**Hand-over note after a visit to a mid-price hotel chain**

They want a hotel delivery robot. It takes meals, towels and parcels from the front desk to the guest's door at night, when one person is on duty. They plan 1,500 a year for three years. Factory cost should stay under 2,600 euros without software, with at most 400,000 euros for all tooling.

- **Goods:** two compartments, locked separately, 5 kg each. One takes a meal bag of 220 x 200 x 160 mm, the other a parcel of 220 x 200 x 110 mm. They open and shut under power, and shutting may press on a hand with 40 N at most. Guests lean on things, so each closure must take a 250 N push inwards.
- **Space:** it turns on the spot between walls 600 mm apart. Height up to 1,100 mm. Empty mass up to 60 kg, for two people to lift.
- **Floors:** fully loaded, 1.2 m/s in corridors, 10 mm sills, 30 mm lift gaps and 1:12 ramps, on carpet and polished stone. Up to 35 °C, with spilt drinks.
- **Power:** 9 hours on a charge. Their docks exist: two sprung contacts, one above the other, 35 mm apart, their middle 136 mm above the floor. They stand 20 mm proud and give 29.4 V at 4 A. Robots arrive up to 40 mm off to either side.
- **Safety:** it must notice people and stairs. The emergency stop fits a 22.3 mm panel hole to IEC 60947-5-1 and halts everything without relying on software.
- **When it dies:** one person can shift it with 150 N and get the goods out. The battery is changed at the hotel with the robot upright.
- **People:** guests use a touch screen, and staff use their present NFC cards. Colours are lavender and white, and it must show up in dimmed corridors.

## Design

## What the corridor asks of the wheels

I budget 48 kg empty, but size the running gear for 53 kg to cover wiring and fasteners. That is 63 kg laden, or 618 N.

- **Ramp, 1:12:** 618 x 0.083 = 51 N, plus about 12 N of rolling drag. Over two wheels of 82.5 mm radius that is 2.6 N m each.
- **Sill, 10 mm:** a drive wheel carrying 172 N must lift itself over an edge 39.4 mm ahead of its axle: 6.8 N m.
- **Speed:** 1.2 m/s is 139 rpm.

A 6.5 inch hub motor gives 5 N m rated, 12 N m peak and 173 rpm (1.5 m/s). It needs no reducer.

## Layout choices

The bumper is 509 mm across, which leaves 45 mm a side between the 600 mm walls for steering error.

| Question | Chosen | Alternative | Why it loses |
|---|---|---|---|
| Drive axle | under the middle, four casters round it | 120 mm behind the middle | sweeps 2 x (254.5 + 120) = 749 mm |
| Drive wheels | each on its own springs | fixed to the plate | front casters on a 10 mm sill lift the axle more than 5 mm, and both tyres hang |
| Compartments | two powered drawers | shutters of upright slats, running round the body | the body narrows from 418 to 364 mm between 450 and 650 mm height, so the slats would bind |
| Skin | injection moulded | vacuum formed | every robot pays for trimming openings and bonding on bosses, lugs and laps |
| Frame | flat plates, posts, profile | welded tube | needs a fixture and straightening after welding |

Cost settles the last two rows. The tooling money over 4,500 robots is 89 euros each. I spend it on 24 moulded pieces and keep the frame free of dedicated forming tools.

## Keeping both tyres on the floor

Each motor axle is clamped in an aluminium carrier. The carrier slides on two 12 mm hardened rods, 96 mm apart, in four ball bushings. Two springs of 2.2 mm wire, 14 coils, give 1.65 N/mm each. Squeezed from 132 to 93 mm they push 64 N each. With about 44 N of wheel and carrier weight, each tyre carries 172 N.

Travel is 12 mm up and 17 mm down, ended by rubber rings. At full droop each spring still pushes 64 - 17 x 1.65 = 36 N.

The casters stand on a 230 x 298 mm pattern. Fore and aft, an omni wheel hangs 1 mm clear of the floor. It meets sills first, catches pitching, and runs sideways when the robot turns.

Each motor has a 4 N m spring-applied brake. Together they hold 8 / 0.0825 = 97 N, against 51 N on the ramp.

## Two drawers in a narrow body

Each drawer is a folded steel cradle on two 300 mm ball slides. Fully out, the lower bin's rear rim stands about 10 mm ahead of the belt, so the bin lifts straight up for washing.

A 0.75 N m gearmotor turns a 20-tooth, module 1.5 pinion under a steel rack: 0.75 / 0.015 = 50 N at 100 mm/s; I rate it at 45 N. A 10 kg drawer on the ramp needs about 98 x (0.083 + 0.02) = 10 N. A current limit in the motor bridge allows 65 N opening and 25 N shutting. The gears can be driven backwards, so a hand moves the drawer when power is off.

A sprung solenoid bolt locks each drawer. When the robot is dead, staff hold the bolt down with a 4 mm rod through a hole in the rear shell, and push the drawer out with a second rod, which bears on the stop behind the bin. Both rods are 250 mm long and must come with the robot; they aren't in the model yet.

The front is a 3.5 mm ABS skin on ribs that bear on the cradle's steel wall. A leaning guest therefore loads steel, not plastic bosses.

## Pieces, materials, processes

| Pieces | Material | Process | What it asks of the shape |
|---|---|---|---|
| Body shells, drawer fronts, base shells, pods | ABS | injection moulding | 1.5° draft, thin ribs; half laps at the shells' seams |
| Head cap and rim | PC-ABS | injection moulding | walls open to one side |
| Lenses, windows | PC | injection moulding | 2 to 2.5 mm, bonded |
| Bins | PP | injection moulding | tapered walls |
| Bottom plate, caster brackets | S235, 3 mm | laser, bending | clinch nuts |
| Top plate, middle deck, cradles, shelves | galvanised steel, 4 to 1.5 mm | laser, bending | bend reliefs; hems where hands reach |
| Lower deck, head plate | aluminium 5052 | laser, bending | wide bend radii |
| Carriers, caps, spring blocks | aluminium 6061 | milling | cut from one side |
| Chassis posts, guide feet | aluminium 6061 | turning | plain round forms |
| Uprights | 20 mm aluminium profile | sawing, drilling | cross holes set slide height and gear mesh |
| Racks; pinions | C45; brass | gear cutting | set screw on a shaft flat |

Motors, casters, slides, locks, battery, computer, driver, sensors and screen are bought.

## Seeing, stopping and charging

The lidar looks through a 23 mm slit between base and body, over about 250°. Three steel posts carry the body across the slit, and the trunk cable climbs in the blind sector behind.

A depth camera tilted 25° down sees the floor from 0.65 m ahead. Stopping from 1.2 m/s in that distance takes 1.2² / 1.3 = 1.1 m/s², and more once reaction time is counted. Range sensors, six cliff sensors and a contact edge back it up. The edge gives only 4 mm, so it protects at creeping speed alone. For a person whom lidar and camera miss, forward range sensors must, above that speed, cut the drive and apply the brakes without the navigation computer; their reach has to be worked out from the braking distance.

The stop button has two contacts. Each opens the coil circuit of one of two relays in series, which feed wheels and drawers. The first also applies the brakes.

The dock's 29.4 V suits a 25.2 V lithium pack. At 25 Ah it holds 630 Wh. Its 35 cells of 5 Ah stand in rows of four: nine rows at 22 mm take 198 of the pack's 240 mm, which leaves room for the protection board, and the cells weigh 2.5 of the 4.6 kg budgeted. Two 100 mm copper strips allow for sideways error. A fan keeps the air in the base moving, and vents at the rear let the heat out.

## Building it and opening it again

The base is built upwards on the bottom plate: casters, drive modules, battery tray, shelves, posts, rear base shell, top plate, cover. Then come the upper frame with the drawer drives, the shells, the pods, the head wired on the bench, and the drawers.

The battery goes in last, with only the front base shell to follow, so nothing is live before. Changing it takes four screws under the skirt and the bumper's plug, then the pack's two plugs and two screws; the pack slides out forwards over the leading wheel. The trunk unplugs above the lower deck. Leads to the wheels have slack for the suspension.

## Check against the brief

| Target | Verdict |
|---|---|
| 5 kg a drawer; bag and parcel | room met: bins 253 x 229 mm inside at the floor, 182 and 131 mm deep; 5 kg on the open slides to be tested |
| Locked separately, powered | met for power: 45 N a drawer against 10 N on the ramp; each has its own bolt, but any 4 mm rod through the open holes behind frees it, so they need a keyed cover |
| Shutting force 40 N | limit set at 25 N; to be tested |
| 250 N on a closure | missed at the top edge of the lower front, where the cradle should yield locally: the middle deck needs stops to take that push, clear of fingers; mid-front to be tested; the upper front's top edge, also above its cradle's wall, has to be worked out too |
| 600 mm between walls | met: 509 mm; steering room to be checked again once the base is wider |
| Height 1,100 mm | met: about 954 mm over the stop button |
| 60 kg | met as drawn: 48 kg budgeted, 53 kg with allowance; ballast and all else still to come must fit in the other 7 kg |
| 1.2 m/s | met on hard floors: 1.5 m/s, with 2 x 5 / 0.0825 = 121 N against 12 N of drag; drag on carpet to be measured |
| 10 mm sill | torque met: 6.8 of 12 N m peak; from rest it needs friction of 39.4 / 72.5 = 0.54 at the edge, to be tested on stone |
| 30 mm gap | met when crossed squarely: a 75 mm wheel sinks 3.1 mm; it must not turn there, as a caster wheel 24 mm wide could drop in |
| 1:12 ramp | met: 2.6 of 5 N m, or 2.9 with ballast to 60 kg |
| 35 °C, spills | to be tested |
| 9 hours | to be tested: with 80% left, 630 Wh x 0.8 / 55 W budgeted = 9.2 h, where 20 Ah would give 7.3 h. That leaves only 1 W for moving ballast, the forward range sensors and the rear light, so the sum has to be done again once the ballast's weight, their power, the share of driving (the lifted brakes alone draw 0.7 x 25.2 = 18 W) and the charge lost to the charging diodes' voltage drop are known: 30 Ah would give 11 h, but its eleven rows of cells need a longer pack |
| Dock, 40 mm off | met: strips reach about 48 mm each way |
| People and stairs | missed for a person whom lidar and camera miss: the forward range sensors and their circuit have to be worked out; the rest to be tested |
| Stop without software | met by the circuit; button hole 22.3 mm |
| Dead robot, 150 N | met on the level, if pushed low: 97 N of brake plus 12 N drag; missed up a ramp when laden, at about 160 N; a standby battery, fitted as late as the main one, must lift the brakes while staff hold a key, which leaves 12 + 51 = 63 N, or 70 N with ballast to 60 kg |
| Goods out when dead | way out met: the flush fronts offer no grip to pull, so the second rod pushes from behind; 60 mm out, a hand has 60 - 9 = 51 mm behind the front's edge; the force has to be tested |
| Battery changed upright | met: 50 mm under the skirt for a hex key; the pack passes 3 mm over the leading wheel and 2 mm beside the posts |
| Screen, NFC, colours, visibility | screen and colours met; the reader has to be tried with the hotel's present cards; visibility missed from behind, where nothing is lit: a rear light needs a place, a window and a lead; from the front to be tested: the belt's lens is pale, as a deep blue one could swallow much of the light |
| Cost | not costed: the 2,600 euros, and the 400,000 for the tools of 24 moulded pieces, need quotes before release; hub motors, untooled frame and shared cradle serve it |

**Weak spots; I accept only the last**

- The narrow track makes it tippy. I estimate that 78 N sideways at the head topples it empty. It already leans on its springs from about 22 N, or 1.1 m/s² in a curve, so navigation must stay below that. Guests lean on things, so the base must grow into the 45 mm a side, with drive wheels and casters further out, and needs ballast within the 60 kg; the push it then stands, drawers out too, has to be worked out and tested.
- Casters and leading wheels are unsprung. Navigation must slow to 0.3 m/s at sills to spare the plates; whether they stand the knocks even then has to be worked out and tested before release.
- Only their screws locate the drive modules and caster brackets on the bottom plate.

## A leaning guest can still topple it

The model that follows still lacks the wider base with its ballast, the forward range sensors that stop the drive, the middle deck's stops, the standby battery, the two rods, the keyed cover over their holes and the rear light. The first two hold up its release; the rest must be in before series production.

design.py (build123d, millimetres) builds the pieces and their assembly, and ends with product, the parts list, where each made piece names the folder of its shop programs. Its other words: bodies: what moves as one, the first standing still; joins: how the copies of a body hold; joints: a tree, each at 0 in the pose drawn; stops: copies that meet at the end of a range; couples: gears, screws, belts and cables; rolls: how it runs on the floor; springs: their two ends; order: each copy with the way it comes from, and how far; show: about six seconds of the product at work; along: threaded on before the wire is fixed; carries: the load of its use; yearly: how many are made in a year; spec: the ratings, loads, sizes and flows of such a product; drives: what moves each axis; tools: tool points with their payload; harnesses: wires and cables with their ends, holds and runs, cut to length. Part 1 of 4:

FILE: design.py
"""Hotel delivery robot: a round base on two sprung hub motors and casters, under a body with two powered drawers.

The front is -y, the origin is on the floor under the middle of the drive axle.
"""
import math
from functools import cache

from build123d import *


X, Y, Z = Vector(1, 0, 0), Vector(0, 1, 0), Vector(0, 0, 1)
SIDES = (1, -1)  # the robot's left, then its right


def pair(x, y):
    return [(side * x, y) for side in SIDES]


def four(x, y, about=(0, 0)):
    return [(about[0] + side * x, about[1] + end * y) for side in SIDES for end in (-1, 1)]


# ---------------------------------------------------------------- sizes of the skin
WALL, REAR_WALL, DOOR_WALL, THIN_WALL, RIB = 3, 3.5, 3.5, 2, 1.6
DRAFT, BOSS_DRAFT = 1.5, 0.6
BOND = 0.1  # adhesive film under lenses and windows
CLEAR = {3: 3.4, 4: 4.5, 5: 5.5, 6: 6.6}  # ISO 273, medium
CLINCH = {3: 4.2, 4: 5.4, 5: 6.4}  # mounting holes of self-clinching nuts
GASKET, GASKET_FREE = 1, 1.5  # foam, drawn free and squeezed by a third
PILOT = {2.9: 2.3, 4.2: 3.3}  # cored holes for thread-forming screws
BOSS_D = {2.9: 5.8, 4.2: 7.6}

BASE_R, SKIRT_Z = 250, 50
SHOULDER_R, SHOULDER_Z = 247, 268
COVER_R, COVER_Z, COVER_ROUND = 241, 316, 12
LIP_R, LIP_H, LIP_PLAY = 241, 5, 0.5  # the drum's lip stands inside the cover
STRIP_Z, STRIP_H, STRIP_T, GROOVE_R = 59, 16, 6, 248.5
BASE_LUGS = {-1: [*pair(42, -231), *pair(188, -142)], 1: [*pair(62, -226), *pair(188, -142)]}  # of the front and the rear shell
LUG_W, LUG_NOSE = 14, 7
LAP, LAP_POCKET, LAP_STAGGER = (20, 6), (34, 6.5), 18  # wide and long
LAP_SKIN, LAP_PLAY, LAP_T = 1.5, 0.15, 1.3
BASE_SEAM_Z, BODY_SEAM_Z = (130, 220), (430, 530, 635, 730, 812)
VENT_X, VENT_Z, VENT_SIZE, VENT_PITCH, VENTS = 72, 222, (70, 4), 9, 6
STRIP_LEAD_X, STRIP_PLUG = 70, (125, -205, 130)
CONTACT_Z, CONTACT_PITCH, CONTACT = 136, 35, (100, 12, 0.8)  # charging strips
CONTACT_FACE, CARRIER_FACE, CARRIER_EAR_X, CARRIER_EAR_Y = 242, (120, 62), 74, 226  # the carrier's corners end flush with the drum
CONTACT_TAB = (6.3, 12)  # quick-connect tab to IEC 61210

RING_R, RING_Z, BODY_Z = 235, 339, 358
RING_SCREWS = four(70, 180)
LINER_SPRUE_Y, SPRUE_RELIEF = 30, 10  # cover and liner each clear the other's sprue mark
LINER_R, LINER_NOSE, LINER_FLANK, LINER_WALL = 226, -168, -36, 2.5

# height, half width, half depth, fullness (0.55 is a circle, 1 a rounded square)
BODY = [(350, 236, 238, 0.56), (450, 209, 204, 0.76), (550, 189, 188, 0.93), (650, 182, 184, 1),
        (750, 186, 186, 1), (850, 193, 189, 1), (950, 198, 191, 1)]
DOOR_X, DOOR_GAP, DOOR_ROUND, DOOR_EDGE_ROUND = 162, 1.2, 10, 1
DOOR_SHOULDER_Z, DOOR_PEAK = 848, (70, 870)
DOOR_LIP, DOOR_LIP_EDGE = (6, 5), 0.5  # wide and thick; back from the front's edge
DOOR_RIB, DOOR_RIB_DRAFT, DOOR_RIB_REACH = (1.2, 19), 0.5, 135  # thick at its tip, and deep at most
DOOR_RIB_X, DOOR_RIB_Z = (16, 48, 80, 110), ((392, 414, 440, 466, 502, 541, 578, 610), (684, 725, 765, 815, 840))
SILL_X, SILL_Z = 142, 375
SILL_LIP = (2, 3.5, 80)  # thick, deep and half long, inside the waist ring's rim
BELT_Z, BELT_H, BELT_END_Y, BELT_BULGE = 647, 24, -128, (54, 22)
BUCKLE = (43, 9, 19)  # half width, half height at its ends and in the middle
BELT_BORDER, BELT_BLEND = 2.5, 40
WINDOW_TOP, WINDOW_FOOT, WINDOW_ARCH_Z, WINDOW_ROUND = (62, 879), (55, 858), 864, 3
LENS_X, LENS_D, LENS_SLOT, LENS_SLOT_Z = (-32, 0, 32), 8, (22, 12), 870.5
CAMERA, CAMERA_LENS, CAMERA_TILT = (90, 12, 14), (0, -182.5, 873), 25  # it sees the floor from 0.65 m ahead of the drum
CAMERA_SEAT = Pos(CAMERA_LENS) * Rot(CAMERA_TILT, 0, 0) * Pos(0, CAMERA[1], 0)
RANGER, RANGER_LENS, RANGER_LENS_X, RANGER_WINDOW_D, RANGER_WINDOW_Z = (50, 12, 12), (0, -176, 649), (-16, 16), 12, 644.5
RANGER_TILT = 35  # it finds a stair head 0.97 m ahead of the casters
RANGER_SEAT = Pos(RANGER_LENS) * Rot(RANGER_TILT, 0, 0) * Pos(0, RANGER[1], 0)
LIGHT_X, LIGHT_BOARD, LIGHT_HOLE_X = 86, (100, 18), 45
SHELL_LUGS = pair(172, -120)
FRONT_BOSS, REAR_BOSS = (189, -88, 404), (110, -170, 384)  # the rear one as seen from behind
SPEAKER_X, SPEAKER_Z = 92, 872

# height, half length, reach from the root, fullness
POD = [(758, 46, 58, 1.1), (793, 46, 61, 1.1), (828, 46, 61, 1.1), (863, 43, 49, 1.05), (898, 36, 14, 0.9)]
POD_ROOT, POD_Z, POD_WALL = 178, 768, 2.5
POD_WINDOW, POD_ROUND = ((210, 231), (774, 830)), 3
POD_LENS, POD_LENS_Z = (28, 10, 0.5), 811  # high, wide and deep
POD_SCREWS = [(-16, 866, 191.4), (16, 866, 191.4)]  # y, z, and x of the head's seat
POD_CABLE_D = 12
POD_CAMERA, POD_CAMERA_EARS, POD_CAMERA_FLANGE = (211, -28, 802), [(18, -16), (18, 16)], 12

HEAD_Z, HEAD_TILT = 904, 7
HEAD = Pos(0, 0, HEAD_Z) * Rot(HEAD_TILT, 0, 0)
HEAD_X, HEAD_Y, RIM_H, RIM_W = 198, 194, 4, 9
CAP_SKIRT, CAP_H, CROWN, CROWN_Y, CROWN_BLEND = 8, 33, (116, 124, 1.15), -14, 30
SCREEN_Y, SCREEN_GLASS, SCREEN_ACTIVE, SCREEN_EARS, SCREEN_SEAT = -64, (190, 124), (172, 108), four(106, 45), 20
READER, READER_POCKET, READER_EARS, READER_SEAT = (140, -50), (40, 44), [(0, -32), (0, 32)], 7
SCREEN_CASE, READER_CASE, READER_H = (196, 130), (44, 50), 6
MIC_Y, MIC_PITCH, MIC_EARS, MIC_SEAT = -165, 25, pair(68, 0), 6
WELL_Y, WELL, WELL_FLOOR, WELL_TILT, BUTTON_X = 163, (140, 50), 14.5, 9, 45  # it drains to the rear, and the stop button stands 12 proud of the cap
PANEL = Pos(0, WELL_Y, WELL_FLOOR) * Rot(-WELL_TILT, 0, 0)
STOP_HOLE, BUTTON_HOLE = 22.3, 16.2  # IEC 60947-5-1
STOP_DEPTH, BUTTON_DEPTH = 22, 20
CAP_BOSS_X, CAP_BOSS_Y, CAP_SEAT = 124, (-85, 100), -2  # the studs, then the two screws that lock the head
STUD_D, STUD_HEAD, STUD_NECK, KEYHOLE = 6, (10, 1), 2.3, 10

# ---------------------------------------------------------------- sizes of the chassis
WHEEL_R, WHEEL_W, WHEEL_X, BUMP, DROOP = 82.5, 45, 190, 12, 17
AXLE_D, AXLE_FLATS, AXLE_END = 16, 14, 70
RIM_R, HUB_BEARING_Z, BRAKE_R, BRAKE_Z = 64, 15, 42, 42
PLATE_Z, PLATE_T, PLATE_R = 55, 3, 243
FLOOR = PLATE_Z + PLATE_T
TOP_Z, TOP_T, TOP_R = 259, 4, 240
TOP = TOP_Z + TOP_T
POST_D, POSTS, POST_THREAD = 16, [*four(190, 97), *pair(58, -222), (39, 226)], 16
CASTERS, CASTER_R, CASTER_W, CASTER_TRAIL, CASTER_H = four(115, 149), 37.5, 24, 20, 98  # as far out as they can swivel inside the skirt
CASTER_HOLES, CASTER_FEET, CASTER_CUT_R, CASTER_BRACKET_W = four(22.5, 22.5), four(72.5, 14, (0, 6)), 55.5, 58
LEAD_Y, LEAD_R, LEAD_W, LEAD_LIFT, LEAD_HOLES = 207, 37.5, 32, 1, four(26, 12)
ROLLERS, ROLLER_R, ROLLER_L, ROLLER_ROW = 7, 7, 18, 8.5  # of each of an omni wheel's two rows
LEADS = [(0, -LEAD_Y), (0, LEAD_Y)]  # ahead and astern: they meet a sill first, and catch a tilt of 1 degree
GUIDE_X, GUIDE_Y, ROD_D, ROD_THREAD = 140, 48, 12, 22
RODS = four(GUIDE_X, GUIDE_Y)
CARRIER, CARRIER_Z = (35, 130, 70), 81
AXLE_CAP, AXLE_CAP_Z, CAP_SCREWS = (35, 46, 20), 60, four(9, 14.5)
BUSH_D, BUSH_L, BUSH_SEAT, BUSH_BOND = 21, 30, 66, 0.03  # linear ball bushing LM12UU, set in retaining compound
FOOT_D, FOOT_H, FOOT_FLOOR, BUFFER, BUFFER_BORE = 28, 3, 1, (18, 3), 11.6
ROD_Z = FLOOR + FOOT_FLOOR
SPRING_BLOCK, ROD_SEAT, BLOCK_SCREWS, ROD_HEAD_HOLE = (30, 126, 15), 10, [(0, -22), (0, 22)], 12
BLOCK_Z = TOP_Z - SPRING_BLOCK[2]
ROD_L = BLOCK_Z + ROD_SEAT - ROD_Z
BUMP_SLEEVE, BUMP_SLEEVE_Z = (16, 1.5), CARRIER_Z + CARRIER[2] + BUMP + BUFFER[1]
ROD_PLAY, SEAT_PLAY, EDGE, CAP_THREAD = 0.04, 0.1, 0.5, 16
SPRING_D, SPRING_WIRE, SPRING_COILS, SPRING_FREE = 24, 2.2, 14, 132  # 1.6 N/mm, 64 N as fitted: 172 N on each drive wheel
SPRING_L = BLOCK_Z - CARRIER_Z - CARRIER[2]
SHEET = 1.5
BATTERY, BATTERY_Y, BATTERY_Z = (96, 240, 81), -40, 79  # it slides out to the front, over the leading wheel
BATTERY_EARS, BATTERY_EAR = pair(27.5, -11.5), (13, 3)  # x and z of the holes; wide and thick
PAD, PAD_Y = (60, 25, 5), 28  # the pad is drawn as squeezed from 7
TRAY_T, TRAY_PLAY, TRAY_LEGS, TRAY_LEGS_Y, TRAY_GUIDE, TRAY_GUIDES_Y = 2, 0.5, 116, -8, (22, 16), (-135, 67)
TRAY_X = BATTERY[0] / 2 + TRAY_PLAY + TRAY_T
TRAY_SCREWS = four(TRAY_X + 8.5, 46, (0, TRAY_LEGS_Y))
GUARD, GUARD_Y, GUARD_LEGS = (133, 158), -9, 100
GUARD_Z = BATTERY_Z + BATTERY[2] + PAD[2]
GUARD_FEET = four(75, 40, (0, GUARD_Y))
REAR_TAB_Y, REAR_TAB_W, REAR_RANGER_Z = 227, 52, 243
MAIN_SWITCH, MAIN_SWITCH_Z, MAIN_SWITCH_HOLES, MAIN_SWITCH_PITCH, ROCKER = (44, 34, 19), 220, pair(18, 0), 22, (22, 13)
BOARD_T, STANDOFF_D, STANDOFF_L = 1.6, 4.2, 8
POWER_BOARD, POWER_BOARD_Y, POWER_BOARD_HOLES = (160, 110), -33, four(54, 49)
ROUTER_Y, ROUTER_EARS = 53, pair(52, 0)
SPACER_L, SHELF_Y, SHELF, SHELF_HOLES, UNIT_EARS = 50, 150, (236, 132), four(37.5, 58), four(50, 55)
SHELF_T = 2
SHELF_Z = [FLOOR + SPACER_L, FLOOR + 2 * SPACER_L + SHELF_T]
SHELF_TIES = pair(106, -54) + pair(82, -54)
CLIFFS, CLIFF_EARS = [*pair(93, -215), *pair(208, -106), *pair(93, 215)], pair(11, 0)  # ahead of the casters, ahead of the drive wheels, astern
GLOW_Y, GLOW_TIE, TOP_TIE, BATTERY_TIES = -152, (-38, -118), (-104, -70), [(30, -155), (-4, 92)]
LIDAR_Y, LIDAR_D, MOUNT_T, LIDAR_HOLES, MOUNT_HOLES = -204, 60, 5, four(16, 16), four(42, 10, (0, 12))
FAN, FAN_HOLES = (-50, 125), four(25, 25)
COVER_SCREWS = [*pair(115, 0), (-70, 190)]
WAIST_POSTS = [*pair(165, -45), (0, 170)]
TRUNK, GROMMET_HOLE, GROMMET_BORE = (36, 166), 40, 34
HAND_HOLE, HAND_HOLE_Y = (180, 200), -25

# ---------------------------------------------------------------- sizes of the upper frame and the drawers
DECK_T, DECK_R, MID_T = 4, 226, 2
DECK_Z = BODY_Z - DECK_T
DRAWER_PITCH, DRAWER_TRAVEL = 270, 300
DECKS = [BODY_Z, BODY_Z + DRAWER_PITCH]
HEAD_PLATE_Z, HEAD_PLATE_T, HEAD_PLATE = 845, 3, (362, 288)
ATTIC = HEAD_PLATE_Z + HEAD_PLATE_T
PROFILE, UPRIGHT_X, UPRIGHT_Y, UPRIGHT_THREAD, UPRIGHT_BORE = 20, 160, 85, 16, 4.2
UPRIGHTS = four(UPRIGHT_X, UPRIGHT_Y)
BAY_X, BAY_Y = UPRIGHT_X - PROFILE / 2, 150  # half the clear width between the uprights; where the end flanges stand
MID_SCREW_H = 48
SLIDE, SLIDE_H, SLIDE_SCREWS_Y = (12.7, 300, 35), 35, (-115, 0, 115)
SLIDE_MIDDLE, SLIDE_RUNNER = (13.5, 4, 11), (7.5, 7, SLIDE[0])  # half height; from and to, off the slide's back
SLIDE_LUG = (124, 136)
CRADLE_H, CRADLE_X, CRADLE_FRONT, CRADLE_REAR = 48, BAY_X - SLIDE[0], -166, 142
CRADLE_SIDE, CRADLE_WALL, CRADLE_BROW, HEM, HEM_R = SLIDE_H + 22, 144, 18, 10, 1.2
GUSSET_H, GUSSET_Y, CRADLE_ROUND = 136, (-132, -75), 6  # where its slope begins and ends
CRADLES = [deck + CRADLE_H for deck in DECKS]
PEG_Z, PEG_HOLE = (CRADLES[0] + SLIDE_H, DECKS[1] + MID_SCREW_H, CRADLES[1] + SLIDE_H), 4.1  # the screws of slides and middle deck reach through the uprights' cores
FRONT_SCREWS = [pair(130, 70) + pair(122, 126), pair(122, 30) + pair(130, 104)]  # of the lower and the upper front, where their skins come near the cradle
CORNER_Y, CORNER_H, CORNER_GAP = -147, (86, 122), 0.2  # two screws in each ear
BIN, BIN_Y, BIN_DEPTHS, BIN_WALL, BIN_FOOT = (258, 234), -21, (185, 134), 2.5, 4  # their rims pass 29 under deck and head plate, so that no finger is caught
BIN_STOP_Y, BIN_STOP_W, BIN_STOP_H = BIN_Y + BIN[1] / 2 + 4, 80, 30
MODULE, TEETH, BACKLASH, PRESSURE = 1.5, 20, 0.1, math.radians(20)
PITCH_R, MESH_PLAY = MODULE * TEETH / 2, 0.3  # the rack stands off by so much, for the scatter of sheet and slides
PINION_W, HUB_D, HUB_L, SHAFT_D, SHAFT_FLAT = 12, 18, 9, 8, 3
RACK, RACK_GAPS, RACK_SCREWS, RACK_THREAD = (10, 312, 12), 66, [(0, y) for y in (-120, -20, 86, 125)], 5.3  # the third screw's head stands inside the bin's foot ring
RACK_PITCH_H = RACK[2] - MODULE
PINION_X, PINION_Y, PINION_H = 70, -129, CRADLE_H - RACK_PITCH_H - MESH_PLAY - PITCH_R
RACK_Y = PINION_Y + (RACK_GAPS - 3) / 2 * math.pi * MODULE  # shut, the pinion stands in the second gap
GEARBOX_X, GEARBOX_HOLES, BRACKET_T = 52, [(-12, -11), (-12, 14), (30, -11), (30, 14)], 2
BRACKET_FEET, BRACKET_ENDS = [(14, 25), (14, 55)], (-16.5, 63.5)
SWITCH, SWITCH_H, SWITCH_EARS = (106, -134), 42.5, pair(15, 0)
BAY_FLOOR, BAY_FLOOR_Y, BAY_FLOOR_H, BAY_FLOOR_DRAFT = (266, 242), -30, CRADLE_H - 2, 3
BAY_FLOOR_SCREWS, RACK_CHANNEL, PINION_WINDOW = four(128, 52, (0, -32)), (15, CRADLE_H - RACK[2] - 1.8), 29  # the channel's width and the height of its floor
BAY_FLOOR_STEP, WIRE_NOTCH = (-143, 32), (24, 18)  # the upper floor's front ends above the belt's lights; wide and high
LOCK, LOCK_CASE, LOCK_EARS = (94, 122), (22, 24, CRADLE_H - 4), four(16, 7)
BOLT, BOLT_STROKE, BOLT_CATCH, BOLT_PLAY = 10, 5, 3.5, 0.6
RELEASE_H, RELEASE_ROD, RELEASE_HOLE = 24, 4, 6  # staff push a rod through the rear shell into the lock
PUSH_X = -30  # beside the trunk, a second rod pushes a dead drawer out by the stop behind its bin
DRAWER_BOARD, DRAWER_BOARD_AT, DRAWER_BOARD_HOLES = (100, 80), (-48, -20), four(45, 35)
DRAWER_TIE, RISER_TIE, SWITCH_TIE, BELT_TIE, BRANCH_TIE, TRUNK_TIE = (10, 62), (-122, 62), (112, -15), (-45, -92), (-18, 105), (TRUNK[0], 104)
CABLE_RAIL, CABLE_RAIL_W, CABLE_RAIL_Y = (4, 135), 14, 154  # its screws, its width, its rear face
WAIST_PLUGS = {"wires": ("Micro-Fit 2x8", (4, 158, 415)), "ethernet": ("RJ45", (18.5, 156, 435))}
CAMERA_HOLES, RANGER_HOLES, SPEAKER_EARS = pair(22.5, 0), pair(18, 0), pair(33, 0)
HEAD_FEET_Y = (-126, 130)
SHOULDER_TIES, LOOM_TIE = [*pair(96, 10), (-10, 10)], (-70, -35)
HEAD_PLUG, HEAD_TIE, TIE_MOUNT = (55, 75, 18), (-10, 75), (19, 19, 5)


# ---------------------------------------------------------------- features
def seat(at, way):
    """A place whose z axis points along way."""
    return Plane(Vector(at), z_dir=way).location


def level(spots, z, about=(0, 0)):
    return [(x + about[0], y + about[1], z) for x, y in spots]


def block(x, y, z, mode=Mode.ADD):
    """A box between limits; one number stands for that much to each side."""
    spans = [sorted(s) if isinstance(s, tuple) else (-s, s) for s in (x, y, z)]
    with Locations(tuple(low for low, _ in spans)):
        Box(*(high - low for low, high in spans), align=Align.MIN, mode=mode)


def pins(starts, way, d, length, draft=0, mode=Mode.ADD):
    """Round pins from each start along way; with draft they widen as they go."""
    standing = (Align.CENTER, Align.CENTER, Align.MIN)
    with Locations(*(seat(start, way) for start in starts)):
        if draft:
            Cone(d / 2, d / 2 + length * math.tan(math.radians(draft)), length, align=standing, mode=mode)
        else:
            Cylinder(d / 2, length, align=standing, mode=mode)


def bores(starts, way, d, depth, draft=0):
    pins(starts, way, d, depth, draft, Mode.SUBTRACT)


def disc(d, z0, z1, mode=Mode.ADD):
    pins([(0, 0, z0)], Z, d, z1 - z0, mode=mode)


def holes(spots, d, t, z=0):
    bores(level(spots, z), Z, d, t)


def lead_in(starts, way, d, size=EDGE):
    bores(starts, way, d + 2 * size, size, -45)


def slab(size, radius, z0, z1, at=(0, 0), taper=0, mode=Mode.ADD):
    """A rounded rectangle, extruded from z0 to z1."""
    with BuildSketch(Plane.XY.offset(z0)) as plan:
        with Locations(at):
            RectangleRounded(*size, radius)
    extrude(plan.sketch, abs(z1 - z0), dir=Z if z1 > z0 else -Z, taper=taper, mode=mode)


def tub(size, radius, z0, z1, slope, at=(0, 0), mode=Mode.ADD):
    """A rounded rectangle that widens from z0 to z1 by the angle slope."""
    grow = abs(z1 - z0) * math.tan(math.radians(slope))
    plans = []
    for z, more in ((z0, 0), (z1, grow)):
        with BuildSketch(Plane.XY.offset(z)) as plan:
            with Locations(at):
                RectangleRounded(size[0] + 2 * more, size[1] + 2 * more, radius + more)
        plans.append(plan.sketch.face())
    loft(plans, ruled=True, mode=mode)


def turned(corners, mode=Mode.ADD):
    """A body of revolution about z through corners (r, z) or (r, z, fillet)."""
    with BuildSketch(Plane.XZ) as section:
        Polygon(*(corner[:2] for corner in corners), align=None)
        for corner in corners:
            if len(corner) == 3:
                fillet(section.vertices().sort_by_distance(corner[:2])[0], corner[2])
    revolve(section.sketch.faces(), Axis.Z, mode=mode)


def folded(plane, corners, t, width, radius=None):
    """Bent sheet: its middle line runs through corners in plane, and its width lies across that plane."""
    with BuildSketch(plane) as section:
        with BuildLine():
            FilletPolyline(*corners, radius=(radius or t) + t / 2)
        trace(line_width=t)
    extrude(section.sketch, width / 2, both=True)


def flange(out, reach, along, width, height, t, radius=None, z=0):
    """A flange on a plate that lies on z. Its outer face stands reach along out; a negative height folds it down."""
    across = Vector(abs(out.Y), abs(out.X), 0)
    plane = Plane(across * along + Z * z, x_dir=out, z_dir=out.cross(Z))
    folded(plane, [(reach - (radius or t) - 4 * t, t / 2), (reach - t / 2, t / 2), (reach - t / 2, height)], t, width, radius)


def tie_bridges(spots, along, t, z=0):
    """Two slots with a bridge between them, for a cable tie round a bundle that runs along x or y."""
    with BuildSketch(Plane.XY.offset(z)) as slots:
        with Locations(*(Location(spot, 90 * abs(along.Y)) for spot in spots)):
            with GridLocations(0, 9, 1, 2):
                SlotOverall(9, 4)
    extrude(slots.sketch, t, mode=Mode.SUBTRACT)


def through_front(outline, mode):
    """Projects an outline, drawn on Plane.XZ, through the front of the skin."""
    extrude(outline, BASE_R + 10, dir=-Y, mode=mode)


def lugs(spots, z, way):
    """Slotted screw lugs that reach in from the wall of a half shell. They lie on a plate at z, and their other face has the draft."""
    for x, y in spots:
        with BuildSketch(Plane.XY.offset(z)) as plan:
            Polygon((x - LUG_W / 2 - 3, y - 50), (x + LUG_W / 2 + 3, y - 50), (x + LUG_W / 2, y + LUG_NOSE), (x - LUG_W / 2, y + LUG_NOSE), align=None)
            with Locations((x, y + LUG_NOSE)):
                SlotCenterToCenter(2 * LUG_NOSE, CLEAR[4], rotation=90, mode=Mode.SUBTRACT)
        with BuildPart() as lug:
            extrude(plan.sketch, 2 * WALL, dir=way)
            split(bisect_by=Plane(Vector(x, y, z) + way * WALL, z_dir=(-way).rotate(Axis.X, -way.Z * BOSS_DRAFT)))
        add(lug.part)


def seam_wedge(wall_x, side, z, sections, mode):
    """Lofts along the pull through sections (y, width, from inset, to inset) of the wall beside the seam."""
    faces = []
    for y, width, outer, inner in sections:
        corners = [(side * (wall_x(z + end * width / 2) - inset), z + end * width / 2) for end, inset in ((-1, inner), (-1, outer), (1, outer), (1, inner))]
        with BuildSketch(Plane.XZ.offset(-y)) as section:
            Polygon(*corners[::side], align=None)
        faces.append(section.sketch.face())
    loft(faces, ruled=True, mode=mode)


def seam_laps(heights, wall_x):
    """Half laps within the wall: a tongue reaches into a pocket of the other half, and beside it lies the pocket for that half's tongue."""
    (width, length), (pocket_w, pocket_l), face = LAP, LAP_POCKET, LAP_SKIN + LAP_PLAY
    for height in heights:
        for side in SIDES:
            seam_wedge(wall_x, side, height + side * LAP_STAGGER, [(0, width, face, face + LAP_T), (length, width - 1, face + 0.25, face + LAP_T - 0.06)], Mode.ADD)
            seam_wedge(wall_x, side, height - side * LAP_STAGGER, [(0, pocket_w, LAP_SKIN, 2 * WALL), (-pocket_l, pocket_w - 1, LAP_SKIN + 0.25, 2 * WALL)], Mode.SUBTRACT)


def bosses(starts, way, screw, length):
    """Cored bosses for thread-forming screws, from their seats toward the wall."""
    pins(starts, way, BOSS_D[screw], length, BOSS_DRAFT)
    bores(starts, way, PILOT[screw] + 0.15, length, -BOSS_DRAFT)


# ---------------------------------------------------------------- the skin
def half_outline(width, depth, fullness, z, start=0, draft=DRAFT):
    """The front half of a section, from y = start round to y = start. Its sides lean in by the draft."""
    reach = 3 * fullness * (depth + start)
    lean = reach * math.tan(math.radians(draft))
    return Edge.make_spline([Vector(width, start, z), Vector(0, -depth, z), Vector(-width, start, z)],
                            [Vector(-lean, -reach, 0), Vector(-3 * fullness * width, 0, 0), Vector(-lean, reach, 0)],
                            parameters=[0, 1, 2], scale=False)


def closed(edge):
    return Face(Wire([edge, Edge.make_line(edge @ 1, edge @ 0)]))


def head_section(width, depth, fullness, z, y=0):
    half = half_outline(width, depth, fullness, z, draft=0)
    return Pos(0, y) * Face(Wire([half, half.rotate(Axis.Z, 180)]))


@cache
def skin(inset=0):
    """The front half of the body, inset from its outer face. It runs past the seam, the ring and the head."""
    with BuildPart() as body:
        loft([closed(half_outline(width - inset, depth - inset, full, z, start=2)) for z, width, depth, full in BODY])
    return body.part


@cache
def skin_layer(outer=0, inner=WALL, end=-1):
    """What lies between two insets of the skin, from the waist ring to the head, at the front (-1) or the rear (1)."""
    with BuildPart() as layer:
        with BuildSketch(Plane.YZ):
            Polygon((-BASE_R, BODY_Z), (0, BODY_Z), (0, HEAD_Z), (-BASE_R, HEAD_Z + end * BASE_R * math.tan(math.radians(HEAD_TILT))), align=None)
        extrude(amount=BASE_R, both=True)
        add(skin(outer), mode=Mode.INTERSECT)
        add(skin(inner), mode=Mode.SUBTRACT)
    return layer.part


def belt_outline(border=0):
    """The belt with its bulge round the buckle, seen from the front."""
    edge, (bulge_x, bulge_h) = BELT_H / 2 + border, BELT_BULGE
    with BuildSketch(Plane.XZ) as belt:
        with BuildLine():
            for side in SIDES:
                ThreePointArc((-bulge_x, BELT_Z + side * edge), (0, BELT_Z + side * (bulge_h + border)), (bulge_x, BELT_Z + side * edge))
                Polyline(*((side * x, BELT_Z + z) for x, z in ((bulge_x, edge), (BASE_R, edge), (BASE_R, -edge), (bulge_x, -edge))))
        make_face()
        fillet(belt.vertices().filter_by_position(Axis.X, -bulge_x - 1, bulge_x + 1), BELT_BLEND - border)
    return belt.sketch


def buckle_outline(play=0):
    x, end, middle = (size + play for size in BUCKLE)
    with BuildSketch(Plane.XZ) as buckle:
        with BuildLine():
            for side in SIDES:
                ThreePointArc((-x, BELT_Z + side * end), (0, BELT_Z + side * middle), (x, BELT_Z + side * end))
                Line((side * x, BELT_Z - end), (side * x, BELT_Z + end))
        make_face()
        fillet(buckle.vertices(), 5)
    return buckle.sketch


def door_outline(upper, gap=0):
    """The opening of a drawer, or with gap the front that shuts it."""
    way, x = (1 if upper else -1), DOOR_X - gap
    edge = BELT_Z + way * (BELT_H / 2 + BELT_BORDER + gap)
    if upper:
        rest = [(x, DOOR_SHOULDER_Z - gap), (DOOR_PEAK[0], DOOR_PEAK[1] - 1.3 * gap), (WINDOW_FOOT[0] + 2, WINDOW_FOOT[1] - BELT_BORDER - 1.3 * gap)]
    else:
        foot = BODY_Z + gap if gap else RING_Z
        rest = [(x, foot), (SILL_X + gap, foot), (SILL_X + gap, SILL_Z + gap)] if gap else [(x, foot)]
    with BuildSketch(Plane.XZ) as door:
        with BuildLine():
            ThreePointArc((-BELT_BULGE[0], edge), (0, BELT_Z + way * (BELT_BULGE[1] + BELT_BORDER + gap)), (BELT_BULGE[0], edge))
            for side in SIDES:
                Polyline(*((side * u, v) for u, v in [(BELT_BULGE[0], edge), (x, edge), *rest]))
            ends = pair(*rest[-1])
            if upper:
                ThreePointArc(ends[0], (0, WINDOW_ARCH_Z - BELT_BORDER - gap), ends[1])
            else:
                Line(*ends)
        make_face()
        blends = [((BELT_BULGE[0], edge), BELT_BLEND - BELT_BORDER - gap)]
        if upper:
            blends += zip(rest, (DOOR_ROUND - gap, DOOR_ROUND - gap, WINDOW_ROUND + BELT_BORDER + gap))
        for corner, radius in blends:
            fillet([door.vertices().sort_by_distance(spot)[0] for spot in pair(*corner)], radius)
    return door.sketch


def grille(spots, size, pitch, count):
    with BuildSketch(Plane.XZ) as slots:
        with Locations(*spots):
            with GridLocations(0, pitch, 1, count):
                SlotOverall(*size)
    return slots.sketch


def drum(inset):
    """All that lies more than inset inside the base drum's outer face, and inside its lip."""
    with BuildPart() as body:
        turned([(0, 0), (GROOVE_R - inset / 2, 0), (GROOVE_R - inset / 2, STRIP_Z + STRIP_H + 1), (BASE_R - inset, STRIP_Z + STRIP_H + 9),
                (SHOULDER_R - inset, SHOULDER_Z - 2), (LIP_R + 1, SHOULDER_Z - 1), (LIP_R + 1, COVER_Z), (0, COVER_Z)])
    return body.part


def base_half(end):
    """The front (-1) or rear (1) half of the drum, with the groove for the bumper strip, a lip that the cover holds in, seam laps and four lugs under the bottom plate."""
    top, lip_r = STRIP_Z + STRIP_H, SHOULDER_R - WALL - LIP_PLAY
    (r0, z0), (r1, z1) = (BASE_R - WALL, top + 9), (SHOULDER_R - WALL, SHOULDER_Z - LIP_H)
    with BuildPart() as shell:
        lugs(BASE_LUGS[end], PLATE_Z, -Z)
        add(drum(2), mode=Mode.INTERSECT)
        with BuildPart():
            turned([(BASE_R - 4, SKIRT_Z), (BASE_R, SKIRT_Z, 2), (BASE_R, STRIP_Z - 0.4), (GROOVE_R, STRIP_Z - 0.2), (GROOVE_R, top + 0.2),
                    (BASE_R, top + 0.4), (SHOULDER_R, SHOULDER_Z - 0.7), (lip_r, SHOULDER_Z), (lip_r - 0.9, SHOULDER_Z + LIP_H), (LIP_R, SHOULDER_Z + LIP_H),
                    (LIP_R, SHOULDER_Z - 1.5), (r1, z1), (r0, z0), (BASE_R - 4, top + 1)])
            split(bisect_by=Plane.XZ)
        seam_laps(BASE_SEAM_Z, lambda z: r0 + WALL + (r1 - r0) * (z - z0) / (z1 - z0))
        bores([(STRIP_LEAD_X, 0, STRIP_Z + STRIP_H / 2)], -Y, 9, BASE_R)  # for the strip's lead
    return shell.part


def make_base_front_shell():
    return base_half(-1)


def make_base_rear_shell():
    """Drawn facing -y like the front one. Vents and the windows for charging contacts"""
    with BuildPart() as shell:
        bosses([(side * CARRIER_EAR_X, -CARRIER_EAR_Y, CONTACT_Z) for side in SIDES], -Y, 2.9, 20)
        add(drum(2), mode=Mode.INTERSECT)
        add(base_half(1))
        through_front(grille(pair(VENT_X, VENT_Z), VENT_SIZE, VENT_PITCH, VENTS), Mode.SUBTRACT)
        with BuildSketch(Plane.XZ) as windows:
            with Locations((0, CONTACT_Z)):
                Rectangle(CARRIER_FACE[0] + 2, CARRIER_FACE[1] + 1)
            with Locations((0, MAIN_SWITCH_Z)):
                RectangleRounded(ROCKER[0] + 8, ROCKER[1] + 8, 4)
            with Locations((0, REAR_RANGER_Z)):
                SlotOverall(RANGER[0], RANGER[2] + 2)
        through_front(windows.sketch, Mode.SUBTRACT)
    return shell.part


def cover_body(inset):
    with BuildPart() as body:
        turned([(0, SHOULDER_Z), (SHOULDER_R - inset, SHOULDER_Z), (COVER_R - inset, COVER_Z - inset, COVER_ROUND - inset), (0, COVER_Z - inset)])
    return body.part


def make_base_cover():
    """The drum's shoulder and the floor of the lidar slit."""
    with BuildPart() as cover:
        add(cover_body(0))
        add(cover_body(WALL), mode=Mode.SUBTRACT)
        under = COVER_Z - WALL
        for r in (60, 135):  # stiffening rings
            turned([(r - RIB / 2, under), (r - RIB / 2 + 0.2, under - 9), (r + RIB / 2 - 0.2, under - 9), (r + RIB / 2, under)])
        tub((LIDAR_D + 1.5, LIDAR_D + 1.5), 3, COVER_Z - 3 * WALL, COVER_Z + 1, DRAFT, (0, LIDAR_Y), Mode.SUBTRACT)
        holes(WAIST_POSTS, POST_D + 2, WALL, under)
        holes([TRUNK], GROMMET_HOLE, WALL, under)
        holes(COVER_SCREWS, CLEAR[5], WALL, under)
        holes([(0, LINER_SPRUE_Y)], SPRUE_RELIEF, WALL, under)
    return cover.part


def liner_body(inset, height):
    """The wedge that fills the lidar's blind sector."""
    flank_x = math.sqrt(LINER_R ** 2 - LINER_FLANK ** 2)
    with BuildPart() as body:
        for z, grow in ((inset, 0), (height, height * math.tan(math.radians(DRAFT)))):
            with BuildSketch(Plane.XY.offset(z)) as plan:
                with BuildLine():
                    Polyline((-flank_x, LINER_FLANK), (0, LINER_NOSE), (flank_x, LINER_FLANK))
                    ThreePointArc((flank_x, LINER_FLANK), (0, LINER_R), (-flank_x, LINER_FLANK))
                make_face()
                fillet(plan.vertices(), 20)
                offset(amount=grow - inset - 1)
        loft(ruled=True)
    return body.part


def make_slit_liner():
    height = RING_Z - COVER_Z - 0.5
    with BuildPart() as liner:
        add(liner_body(0, height))
        add(liner_body(LINER_WALL, height + 1), mode=Mode.SUBTRACT)
        holes(WAIST_POSTS, POST_D + 2, WALL)
        holes([TRUNK], GROMMET_HOLE, WALL)
        holes(COVER_SCREWS, CLEAR[4] + 0.5, WALL)
        holes([(0, 0)], SPRUE_RELIEF, WALL)
    return liner.part


def ring_body(inset):
    with BuildPart() as body:
        turned([(0, RING_Z + inset), (RING_R - 1 - inset, RING_Z + inset, 8 - inset), (RING_R - inset, BODY_Z), (0, BODY_Z)])
    return body.part


def make_waist_ring():
    """The white dish under the body, and the roof of the lidar slit."""
    with BuildPart() as ring:
        add(ring_body(0))
        add(ring_body(WALL), mode=Mode.SUBTRACT)
        bosses(level(RING_SCREWS, DECK_Z), -Z, 4.2, DECK_Z - RING_Z - WALL)
        holes(WAIST_POSTS, POST_D + 2, WALL, RING_Z)
        holes([TRUNK], GROMMET_HOLE, WALL, RING_Z)
    return ring.part


def pod_screw_seats(end):
    """Seats of the pods' screws in the front (-1) or rear (1) shell as it is drawn, and the way out through the wall."""
    return [((side * x, -abs(y), z), X * side) for side in SIDES for y, z, x in POD_SCREWS if y * end > 0]


def pod_cable_way():
    with BuildPart() as way:
        pins([(-BASE_R, 0, POD_SCREWS[0][1])], X, POD_CABLE_D, 2 * BASE_R)
    return way.part


@cache
def seam_x(z):
    """Half the body's width at the seam."""
    return max(point.X for point, _ in skin().find_intersection_points(Axis((0, 0, z), X)))


def body_half(end):
    """Wall, lugs on the head plate, seam laps and the half holes for the pods' cables: what both body shells have."""
    with BuildPart() as shell:
        lugs(SHELL_LUGS, ATTIC, Z)
        add(body_flank(WALL / 2), mode=Mode.INTERSECT)
        add(skin_layer(0, REAR_WALL if end > 0 else WALL, end))
        seam_laps(BODY_SEAM_Z, seam_x)
        for (x, y, z), way in pod_screw_seats(end):
            block((x, x - 4 * way.X), (y - 5, 0), (z - 4.5, z + 4.5), Mode.SUBTRACT)
        add(pod_cable_way(), mode=Mode.SUBTRACT)
    return shell.part


def drill_for_pods(end):
    for at, way in pod_screw_seats(end):
        bores([at], way, CLEAR[4], 6)


def front_shell_moulding():
    x, y, z = FRONT_BOSS
    with BuildPart() as shell:
        bosses([(side * x, y, z) for side in SIDES], -Y, 4.2, 60)
        add(skin(WALL - 1), mode=Mode.INTERSECT)
        add(body_half(-1))
        for upper in (False, True):
            through_front(door_outline(upper), Mode.SUBTRACT)
        through_front(grille(pair(LIGHT_X + 12, BELT_Z), (LIGHT_BOARD[0], 8), 0, 1), Mode.SUBTRACT)
        through_front(grille([(x, LENS_SLOT_Z) for x in LENS_X], LENS_SLOT, 0, 1), Mode.SUBTRACT)
        bores([(x, 0, RANGER_WINDOW_Z) for x in RANGER_LENS_X], -Y, RANGER_WINDOW_D, BASE_R)
    return shell.part


def make_body_front_shell():
    with BuildPart() as shell:
        add(front_shell_moulding())
        drill_for_pods(-1)
        bores([(0, 0, BELT_Z)], -Y, LENS_D + 1, BASE_R)  # the sprue is drilled out behind the buckle
    return shell.part


def rear_shell_moulding():
    """Drawn facing -y like the front one. Screw wells"""
    x, y, z = REAR_BOSS
    with BuildPart() as shell:
        pins([(side * x, y, z) for side in SIDES], -Y, 14, 60, DRAFT)
        add(skin(WALL - 1), mode=Mode.INTERSECT)
        add(body_half(1))
        bores([(side * x, y - WALL, z) for side in SIDES], -Y, 10, 60, DRAFT)
        bores([(side * x, y, z) for side in SIDES], -Y, CLEAR[5], WALL)
        through_front(grille(pair(SPEAKER_X, SPEAKER_Z), (48, 3), 7, 4), Mode.SUBTRACT)
        bores([(-LOCK[0], 0, deck + RELEASE_H) for deck in DECKS], -Y, RELEASE_HOLE, BASE_R)
        bores([(-PUSH_X, 0, floor + BIN_STOP_H / 2) for floor in CRADLES], -Y, RELEASE_HOLE, BASE_R)
    return shell.part


def make_body_rear_shell():
    with BuildPart() as shell:
        add(rear_shell_moulding())
        drill_for_pods(1)
    return shell.part


def door_rib(plane, at, ends):
    """A rib that grows by its draft from the cradle's wall toward the skin; plane lies across it, with its x along y."""
    half, reach = DOOR_RIB[0] / 2, BASE_R + CRADLE_FRONT
    root = half + reach * math.tan(math.radians(DOOR_RIB_DRAFT))
    with BuildSketch(plane.offset(ends[0])) as section:
        Polygon((-BASE_R, at - root), (CRADLE_FRONT, at - half), (CRADLE_FRONT, at + half), (-BASE_R, at + root), align=None)
    extrude(section.sketch, ends[1] - ends[0])


def drawer_front(upper):
    """A grid of ribs stiffens the skin and bears on the cradle's steel wall; the four short bosses only hold it there"""
    heights = DOOR_RIB_Z[upper]
    with BuildPart() as panel:
        add(skin_layer(0, DOOR_WALL))
        through_front(door_outline(upper, DOOR_GAP), Mode.INTERSECT)
        fillet(panel.faces().sort_by(SortBy.AREA)[-2:].sort_by(Axis.Y)[0].edges(), DOOR_EDGE_ROUND)
    with BuildPart() as front:
        for z in heights:
            door_rib(Plane.YZ, z, (-BASE_R, BASE_R))
        for x in DOOR_RIB_X:
            for side in SIDES:
                door_rib(Plane((0, 0, 0), x_dir=Y, z_dir=Z), side * x, (heights[0], heights[-1]))
        with BuildSketch() as plan:
            Polygon(*pair(-DOOR_RIB_REACH - 15, -BASE_R), *pair(DOOR_RIB_REACH, CRADLE_FRONT), align=None)
        extrude(plan.sketch, HEAD_Z, mode=Mode.INTERSECT)
        add(Pos(0, DOOR_RIB[1]) * skin(DOOR_WALL), mode=Mode.SUBTRACT)
        bosses([(x, CRADLE_FRONT, CRADLES[upper] + z) for x, z in FRONT_SCREWS[upper]], -Y, 4.2, 20)
        add(skin(DOOR_WALL - 1), mode=Mode.INTERSECT)
        add(panel.part)
    return front.part


def make_lower_drawer_front():
    return drawer_front(False)


def make_upper_drawer_front():
    return drawer_front(True)


def make_sill():
    (t, deep, half), r = SILL_LIP, RING_R - WALL - 0.3
    with BuildPart() as sill:
        turned([(r - t, BODY_Z - deep), (r - 0.3, BODY_Z - deep), (r, BODY_Z), (r + 0.3, SILL_Z - 1), (r - t - 0.4, SILL_Z - 1)])
        block(half, BASE_R, (RING_Z, SILL_Z), Mode.INTERSECT)
        add(skin(WALL / 2), mode=Mode.INTERSECT)
        add(skin_layer())
        with BuildSketch(Plane.XZ) as outline:
            Polygon(*pair(-SILL_X, BODY_Z - deep), *pair(SILL_X - 0.3, SILL_Z), align=None)
        through_front(outline.sketch, Mode.INTERSECT)
    return sill.part


def overlay(outline):
    """A lens that is bonded onto the front shell."""
    with BuildPart() as lens:
        add(skin_layer(-BOND - THIN_WALL, -BOND))
        through_front(outline, Mode.INTERSECT)
    return lens.part


def make_belt_lens():
    with BuildPart() as lens:
        add(skin_layer(-BOND - THIN_WALL, -BOND))
        loft([Pos(0, y) * belt_outline(border).face() for y, border in ((BELT_END_Y, 0.8), (BELT_END_Y - 65, -0.1))], ruled=True, mode=Mode.INTERSECT)
        through_front(buckle_outline(0.3), Mode.SUBTRACT)
    return lens.part


def make_buckle_window():
    return overlay(buckle_outline())


def make_camera_window():
    with BuildSketch(Plane.XZ) as outline:
        with BuildLine():
            right, left = pair(*WINDOW_FOOT)
            Polyline(right, *pair(*WINDOW_TOP), left)
            ThreePointArc(left, (0, WINDOW_ARCH_Z), right)
        make_face()
        fillet(outline.vertices().group_by(Axis.Y)[0], WINDOW_ROUND)
    return overlay(outline.sketch)


@cache
def pod_body(inset=0):
    """The left pod, rooted inside the body. Toward the top the wall is measured more and more aslant."""
    slant = (1, 1, 1, 1.25, 1.8)
    with BuildPart() as body:
        loft([Pos(POD_ROOT - inset, 0) * Rot(0, 0, 90) * closed(half_outline(half - inset, reach + inset - inset * k, full, z))
              for (z, half, reach, full), k in zip(POD, slant)])
        split(bisect_by=Plane((POD_ROOT, 0, POD_Z + inset), z_dir=Z.rotate(Axis.Y, -DRAFT)))
        if not inset:
            fillet(body.faces().sort_by(Axis.Z)[0].edges().sort_by(SortBy.LENGTH)[-1], POD_ROUND)
    return body.part


def pod_window_frame(play, mode):
    (x0, x1), (z0, z1) = POD_WINDOW
    with BuildSketch(Plane.XZ.offset(30)) as frame:
        with Locations(((x0 + x1) / 2, (z0 + z1) / 2)):
            RectangleRounded(x1 - x0 - 2 * play, z1 - z0 - 2 * play, WINDOW_ROUND - play)
    extrude(frame.sketch, 30, mode=mode)


@cache
def make_left_pod():
    x, y, z = POD_CAMERA
    with BuildPart() as posts:
        bosses([(face, y, z) for y, z, face in POD_SCREWS], X, 4.2, 60)
        bosses([(x + POD_CAMERA_FLANGE + 2, y + dy, z + dz) for dy, dz in POD_CAMERA_EARS], X, 2.9, 40)
        add(pod_body(POD_WALL - 1), mode=Mode.INTERSECT)
        add(body_flank(0), mode=Mode.SUBTRACT)
    with BuildPart() as pod:
        add(pod_body())
        add(pod_body(POD_WALL), mode=Mode.SUBTRACT)
        add(body_flank(), mode=Mode.SUBTRACT)
        pod_window_frame(0, Mode.SUBTRACT)
        add(posts.part)
    return pod.part


@cache
def body_flank(inset=-BOND):
    """Both halves of the body, as the pods meet it."""
    with BuildPart() as body:
        add(skin(inset))
        split(bisect_by=Plane.XZ)
        mirror(about=Plane.XZ)
    return body.part


def other_hand(part):
    with BuildPart() as image:
        add(part)
        mirror(about=Plane.YZ, mode=Mode.REPLACE)
    return image.part


def make_right_pod():
    return other_hand(make_left_pod())


def make_left_pod_window():
    high, wide, deep = POD_LENS
    with BuildPart() as lens:
        with BuildSketch(Plane.XZ.offset(30)):
            with Locations((sum(POD_WINDOW[0]) / 2, POD_LENS_Z)):
                SlotOverall(high, wide, rotation=90)
        extrude(amount=30)
        add(pod_body(deep), mode=Mode.SUBTRACT)
    with BuildPart() as window:
        add(pod_body())
        add(pod_body(POD_WALL), mode=Mode.SUBTRACT)
        pod_window_frame(BOND, Mode.INTERSECT)
        add(lens.part, mode=Mode.SUBTRACT)
    return window.part


def make_right_pod_window():
    return other_hand(make_left_pod_window())


def rim_opening():
    with BuildPart() as opening:
        loft([head_section(HEAD_X - less, HEAD_Y - less, 1, z) for less, z in ((RIM_W + 0.5, 0), (RIM_W, RIM_H))])
    return opening.part


def well_body(wall=0):
    with BuildPart() as well:
        tub((WELL[0] + 2 * wall, WELL[1] + 2 * wall), 12 + wall, 0, CAP_H, 5, (0, WELL_Y))
        split(bisect_by=Plane(PANEL).offset(-wall))
    return well.part

def pocket_body(wall=0):
    """The pocket over the card reader; its walls close on the reader's gasket."""
    with BuildPart() as pocket:
        tub([size + 2 * wall for size in READER_POCKET], 6 + wall, READER_SEAT + READER_H + GASKET, CAP_H + WALL, DRAFT, READER)
    return pocket.part


def make_head_rim():
    with BuildPart() as rim:
        loft([head_section(HEAD_X - less, HEAD_Y - less, 1, z) for less, z in ((0.7, 0), (0.5, RIM_H))])
        add(rim_opening(), mode=Mode.SUBTRACT)
    return rim.part


@cache
def cap_body(inset=0):
    """A low skirt, four slopes and the flat crown. An inset body runs on below the rim."""
    with BuildPart() as body:
        loft([head_section(HEAD_X - inset, HEAD_Y - inset, 1, 2 * CAP_SEAT if inset else RIM_H),
              head_section(HEAD_X - inset - 0.2, HEAD_Y - inset - 0.2, 1, CAP_SKIRT - 0.75 * inset),
              head_section(*CROWN, CAP_H - inset, CROWN_Y)], ruled=True)
        fillet(body.edges().group_by(Axis.Z)[-1], CROWN_BLEND - inset)
    return body.part


def make_head_cap():
    studs, wells = (pair(CAP_BOSS_X, y) for y in CAP_BOSS_Y)
    with BuildPart() as inside:
        bosses(level(SCREEN_EARS, SCREEN_SEAT, (0, SCREEN_Y)), Z, 2.9, CAP_H)
        bosses(level(READER_EARS, READER_SEAT, READER) + level(MIC_EARS, MIC_SEAT, (0, MIC_Y)), Z, 2.9, CAP_H)
        bosses(level(studs, CAP_SEAT), Z, 4.2, CAP_H - CAP_SEAT)
        pins(level(wells, CAP_SEAT), Z, 13, CAP_H - CAP_SEAT, DRAFT)
        add(well_body(WALL))
        add(pocket_body(THIN_WALL))
        add(cap_body(WALL - 1), mode=Mode.INTERSECT)
    with BuildPart() as cap:
        add(cap_body(0))
        add(cap_body(WALL), mode=Mode.SUBTRACT)
        add(inside.part)
        add(well_body(), mode=Mode.SUBTRACT)
        for spots, d in (([(0, 0)], STOP_HOLE), (pair(BUTTON_X, 0), BUTTON_HOLE)):
            bores([(PANEL * Pos(x, y, -WALL)).position for x, y in spots], PANEL.z_axis.direction, d, WALL)
        slab((SCREEN_GLASS[0] + 1, SCREEN_GLASS[1] + 1), 3.5, CAP_H - WALL, CAP_H, (0, SCREEN_Y), mode=Mode.SUBTRACT)
        add(pocket_body(), mode=Mode.SUBTRACT)
        bores(level(wells, CAP_SEAT + WALL), Z, 9, CAP_H, DRAFT)
        holes(wells, CLEAR[4] + 0.5, WALL, CAP_SEAT)
        holes([(k * MIC_PITCH, MIC_Y) for k in range(-2, 3)], 3, CAP_H)
    return cap.part


def carrier_hollow():
    half, t = CARRIER_FACE[0] / 2 - THIN_WALL, THIN_WALL
    with BuildPart() as hollow:
        with BuildSketch():
            Polygon(*pair(-half, WALL - CONTACT_FACE), *pair(half + 0.6, t - CARRIER_EAR_Y), align=None)
        extrude(amount=2 * CARRIER_FACE[1], both=True)
    return hollow.part


def make_contact_carrier():
    """Holds the two charging strips in the rear shell's window; drawn like that shell"""
    half, t = CARRIER_FACE[0] / 2, THIN_WALL
    with BuildPart() as carrier:
        with BuildSketch():
            outer = [(half, -CONTACT_FACE), (half + 0.6, -CARRIER_EAR_Y), (CARRIER_EAR_X + 7, -CARRIER_EAR_Y), (CARRIER_EAR_X + 7, t - CARRIER_EAR_Y)]
            Polygon(*outer, *((-x, y) for x, y in reversed(outer)), align=None)
        extrude(amount=CARRIER_FACE[1], both=True)
        add(carrier_hollow(), mode=Mode.SUBTRACT)
        with BuildSketch(Plane.YZ):
            top = CARRIER_FACE[1] / 2
            Polygon((-CONTACT_FACE, -top), (t - CARRIER_EAR_Y, -top - 0.4), (t - CARRIER_EAR_Y, top + 0.4), (-CONTACT_FACE, top), align=None)
        extrude(amount=BASE_R, both=True, mode=Mode.INTERSECT)
        bores([(side * CARRIER_EAR_X, -CARRIER_EAR_Y, 0) for side in SIDES], Y, CLEAR[3], t)
        for x, z in four(CONTACT[0] / 2 - 0.9, CONTACT_PITCH / 2):
            block((x - 1.1, x + 1.1), (-CONTACT_FACE, WALL - CONTACT_FACE), (z - 3.4, z + 3.4), Mode.SUBTRACT)
    return carrier.part


def bin_body(depth, inset):
    with BuildPart() as body:
        tub((BIN[0] - 2 * inset, BIN[1] - 2 * inset), 20 - inset, BIN_FOOT + inset, BIN_FOOT + depth + inset, DRAFT)
    return body.part


def drawer_bin(depth):
    """A liner on a foot ring. It holds spills, and lifts straight out of the open drawer"""
    top, grow = BIN_FOOT + depth, 2 * depth * math.tan(math.radians(DRAFT)) + 7
    with BuildPart() as liner:
        add(bin_body(depth, 0))
        slab((BIN[0] + grow, BIN[1] + grow), 20 + grow / 2, top - BIN_WALL, top)
        add(bin_body(depth, BIN_WALL), mode=Mode.SUBTRACT)
        slab((BIN[0] - 6, BIN[1] - 6), 17, 0, BIN_FOOT)
        slab((BIN[0] - 6 - 2 * RIB, BIN[1] - 6 - 2 * RIB), 17 - RIB, 0, BIN_FOOT, mode=Mode.SUBTRACT)
    return liner.part


def make_lower_bin():
    return drawer_bin(BIN_DEPTHS[0])


def make_upper_bin():
    return drawer_bin(BIN_DEPTHS[1])


# ---------------------------------------------------------------- the chassis
def caster_place(x, y, z):
    """Casters, their brackets and the cliff sensors stand square to the radius."""
    return Location((x, y, z), (0, 0, math.degrees(math.atan2(y, x)) - 90))


def around(spots, centres):
    return [(x + dx, y + dy) for x, y in centres for dx, dy in spots]


def turned_around(spots, centres):
    return [tuple((caster_place(x, y, 0) * Pos(*spot)).position)[:2] for x, y in centres for spot in spots]


def make_bottom_plate():
    t = PLATE_T
    with BuildPart() as plate:
        with BuildSketch():
            Circle(PLATE_R)
            with Locations(*CASTERS):
                Circle(CASTER_CUT_R, mode=Mode.SUBTRACT)
            with Locations(*(caster_place(x, y, 0) * Pos(0, CASTER_CUT_R) for x, y in CASTERS)):
                Rectangle(60, 40, mode=Mode.SUBTRACT)
            with Locations(*pair(WHEEL_X + 20, 0)):
                RectangleRounded(100, 2 * WHEEL_R + 5, 8, mode=Mode.SUBTRACT)
            with Locations(*pair(GUIDE_X, 0)):
                RectangleRounded(70, AXLE_CAP[1] + 14, 5, mode=Mode.SUBTRACT)
            with Locations(*((x, y + math.copysign(10, y)) for x, y in LEADS)):
                RectangleRounded(LEAD_W + 4, 2 * LEAD_R + 20, 3, mode=Mode.SUBTRACT)
            with Locations(*(caster_place(x, y, 0) for x, y in CLIFFS)):
                SlotOverall(12, 8, mode=Mode.SUBTRACT)
        extrude(amount=t)
        holes(POSTS + RODS, CLEAR[6], t)
        holes(turned_around(CASTER_FEET, CASTERS), CLINCH[5], t)
        holes(GUARD_FEET + TRAY_SCREWS + around(SHELF_HOLES, [(0, SHELF_Y)]), CLINCH[4], t)
        holes(around(LEAD_HOLES, LEADS) + BASE_LUGS[-1] + [(x, -y) for x, y in BASE_LUGS[1]], CLINCH[4], t)
        holes(turned_around(CLIFF_EARS, CLIFFS), 3, t)
        holes(pair(LIGHT_HOLE_X, GLOW_Y), STANDOFF_D, t)
        holes([(0, GLOW_Y)], 14, t)
        tie_bridges([GLOW_TIE], X, t)
    return plate.part


def make_battery_tray():
    """A hat that lifts the battery over the leading wheel. The battery slides on it between four guides, and its ears are screwed to the front flange."""
    t, front = TRAY_T, BATTERY[1] / 2 - BATTERY_Y
    rise, leg = BATTERY_Z - FLOOR - t, TRAY_X - t / 2
    with BuildPart() as tray:
        half = [(TRAY_SCREWS[0][0] + 5.5, t / 2), (leg, t / 2), (leg, rise + t / 2)]
        folded(Plane.XZ.offset(-TRAY_LEGS_Y), half + [(-x, z) for x, z in reversed(half)], t, TRAY_LEGS)
        slab((2 * (TRAY_X - 2 * t - 1), BATTERY[1] - 2 * t), 3, rise, rise + t, (0, BATTERY_Y + t + 1))
        for side in SIDES:
            for y in TRAY_GUIDES_Y:
                flange(X * side, TRAY_X, y, *TRAY_GUIDE, t, z=rise)
        flange(-Y, front, 0, 2 * BATTERY_EARS[0][0] + 16, -rise, t, z=rise)
        bores([(x, -front, rise + t + z) for x, z in BATTERY_EARS], Y, CLINCH[4], t)
        holes(TRAY_SCREWS, CLEAR[4], t)
    return tray.part


def make_caster_bracket():
    t, rise, leg, end = PLATE_T, CASTER_H - FLOOR, CASTER_CUT_R + 0.5, CASTER_FEET[0][0] + 7.5
    with BuildPart() as bracket:
        half = [(end, t / 2), (leg, t / 2), (leg, rise + t / 2)]
        folded(Plane.XZ, half + [(-x, z) for x, z in reversed(half)], t, CASTER_BRACKET_W)
        holes(CASTER_FEET, CLEAR[6], t)
        holes(CASTER_HOLES, CLEAR[6], t, rise)
    return bracket.part


def post(length):
    with BuildPart() as rod:
        disc(POST_D, 0, length)
        disc(6, 0, POST_THREAD, Mode.SUBTRACT)
        disc(6, length - POST_THREAD, length, Mode.SUBTRACT)
    return rod.part


def make_chassis_post():
    return post(TOP_Z - FLOOR)


def make_waist_post():
    return post(DECK_Z - TOP)
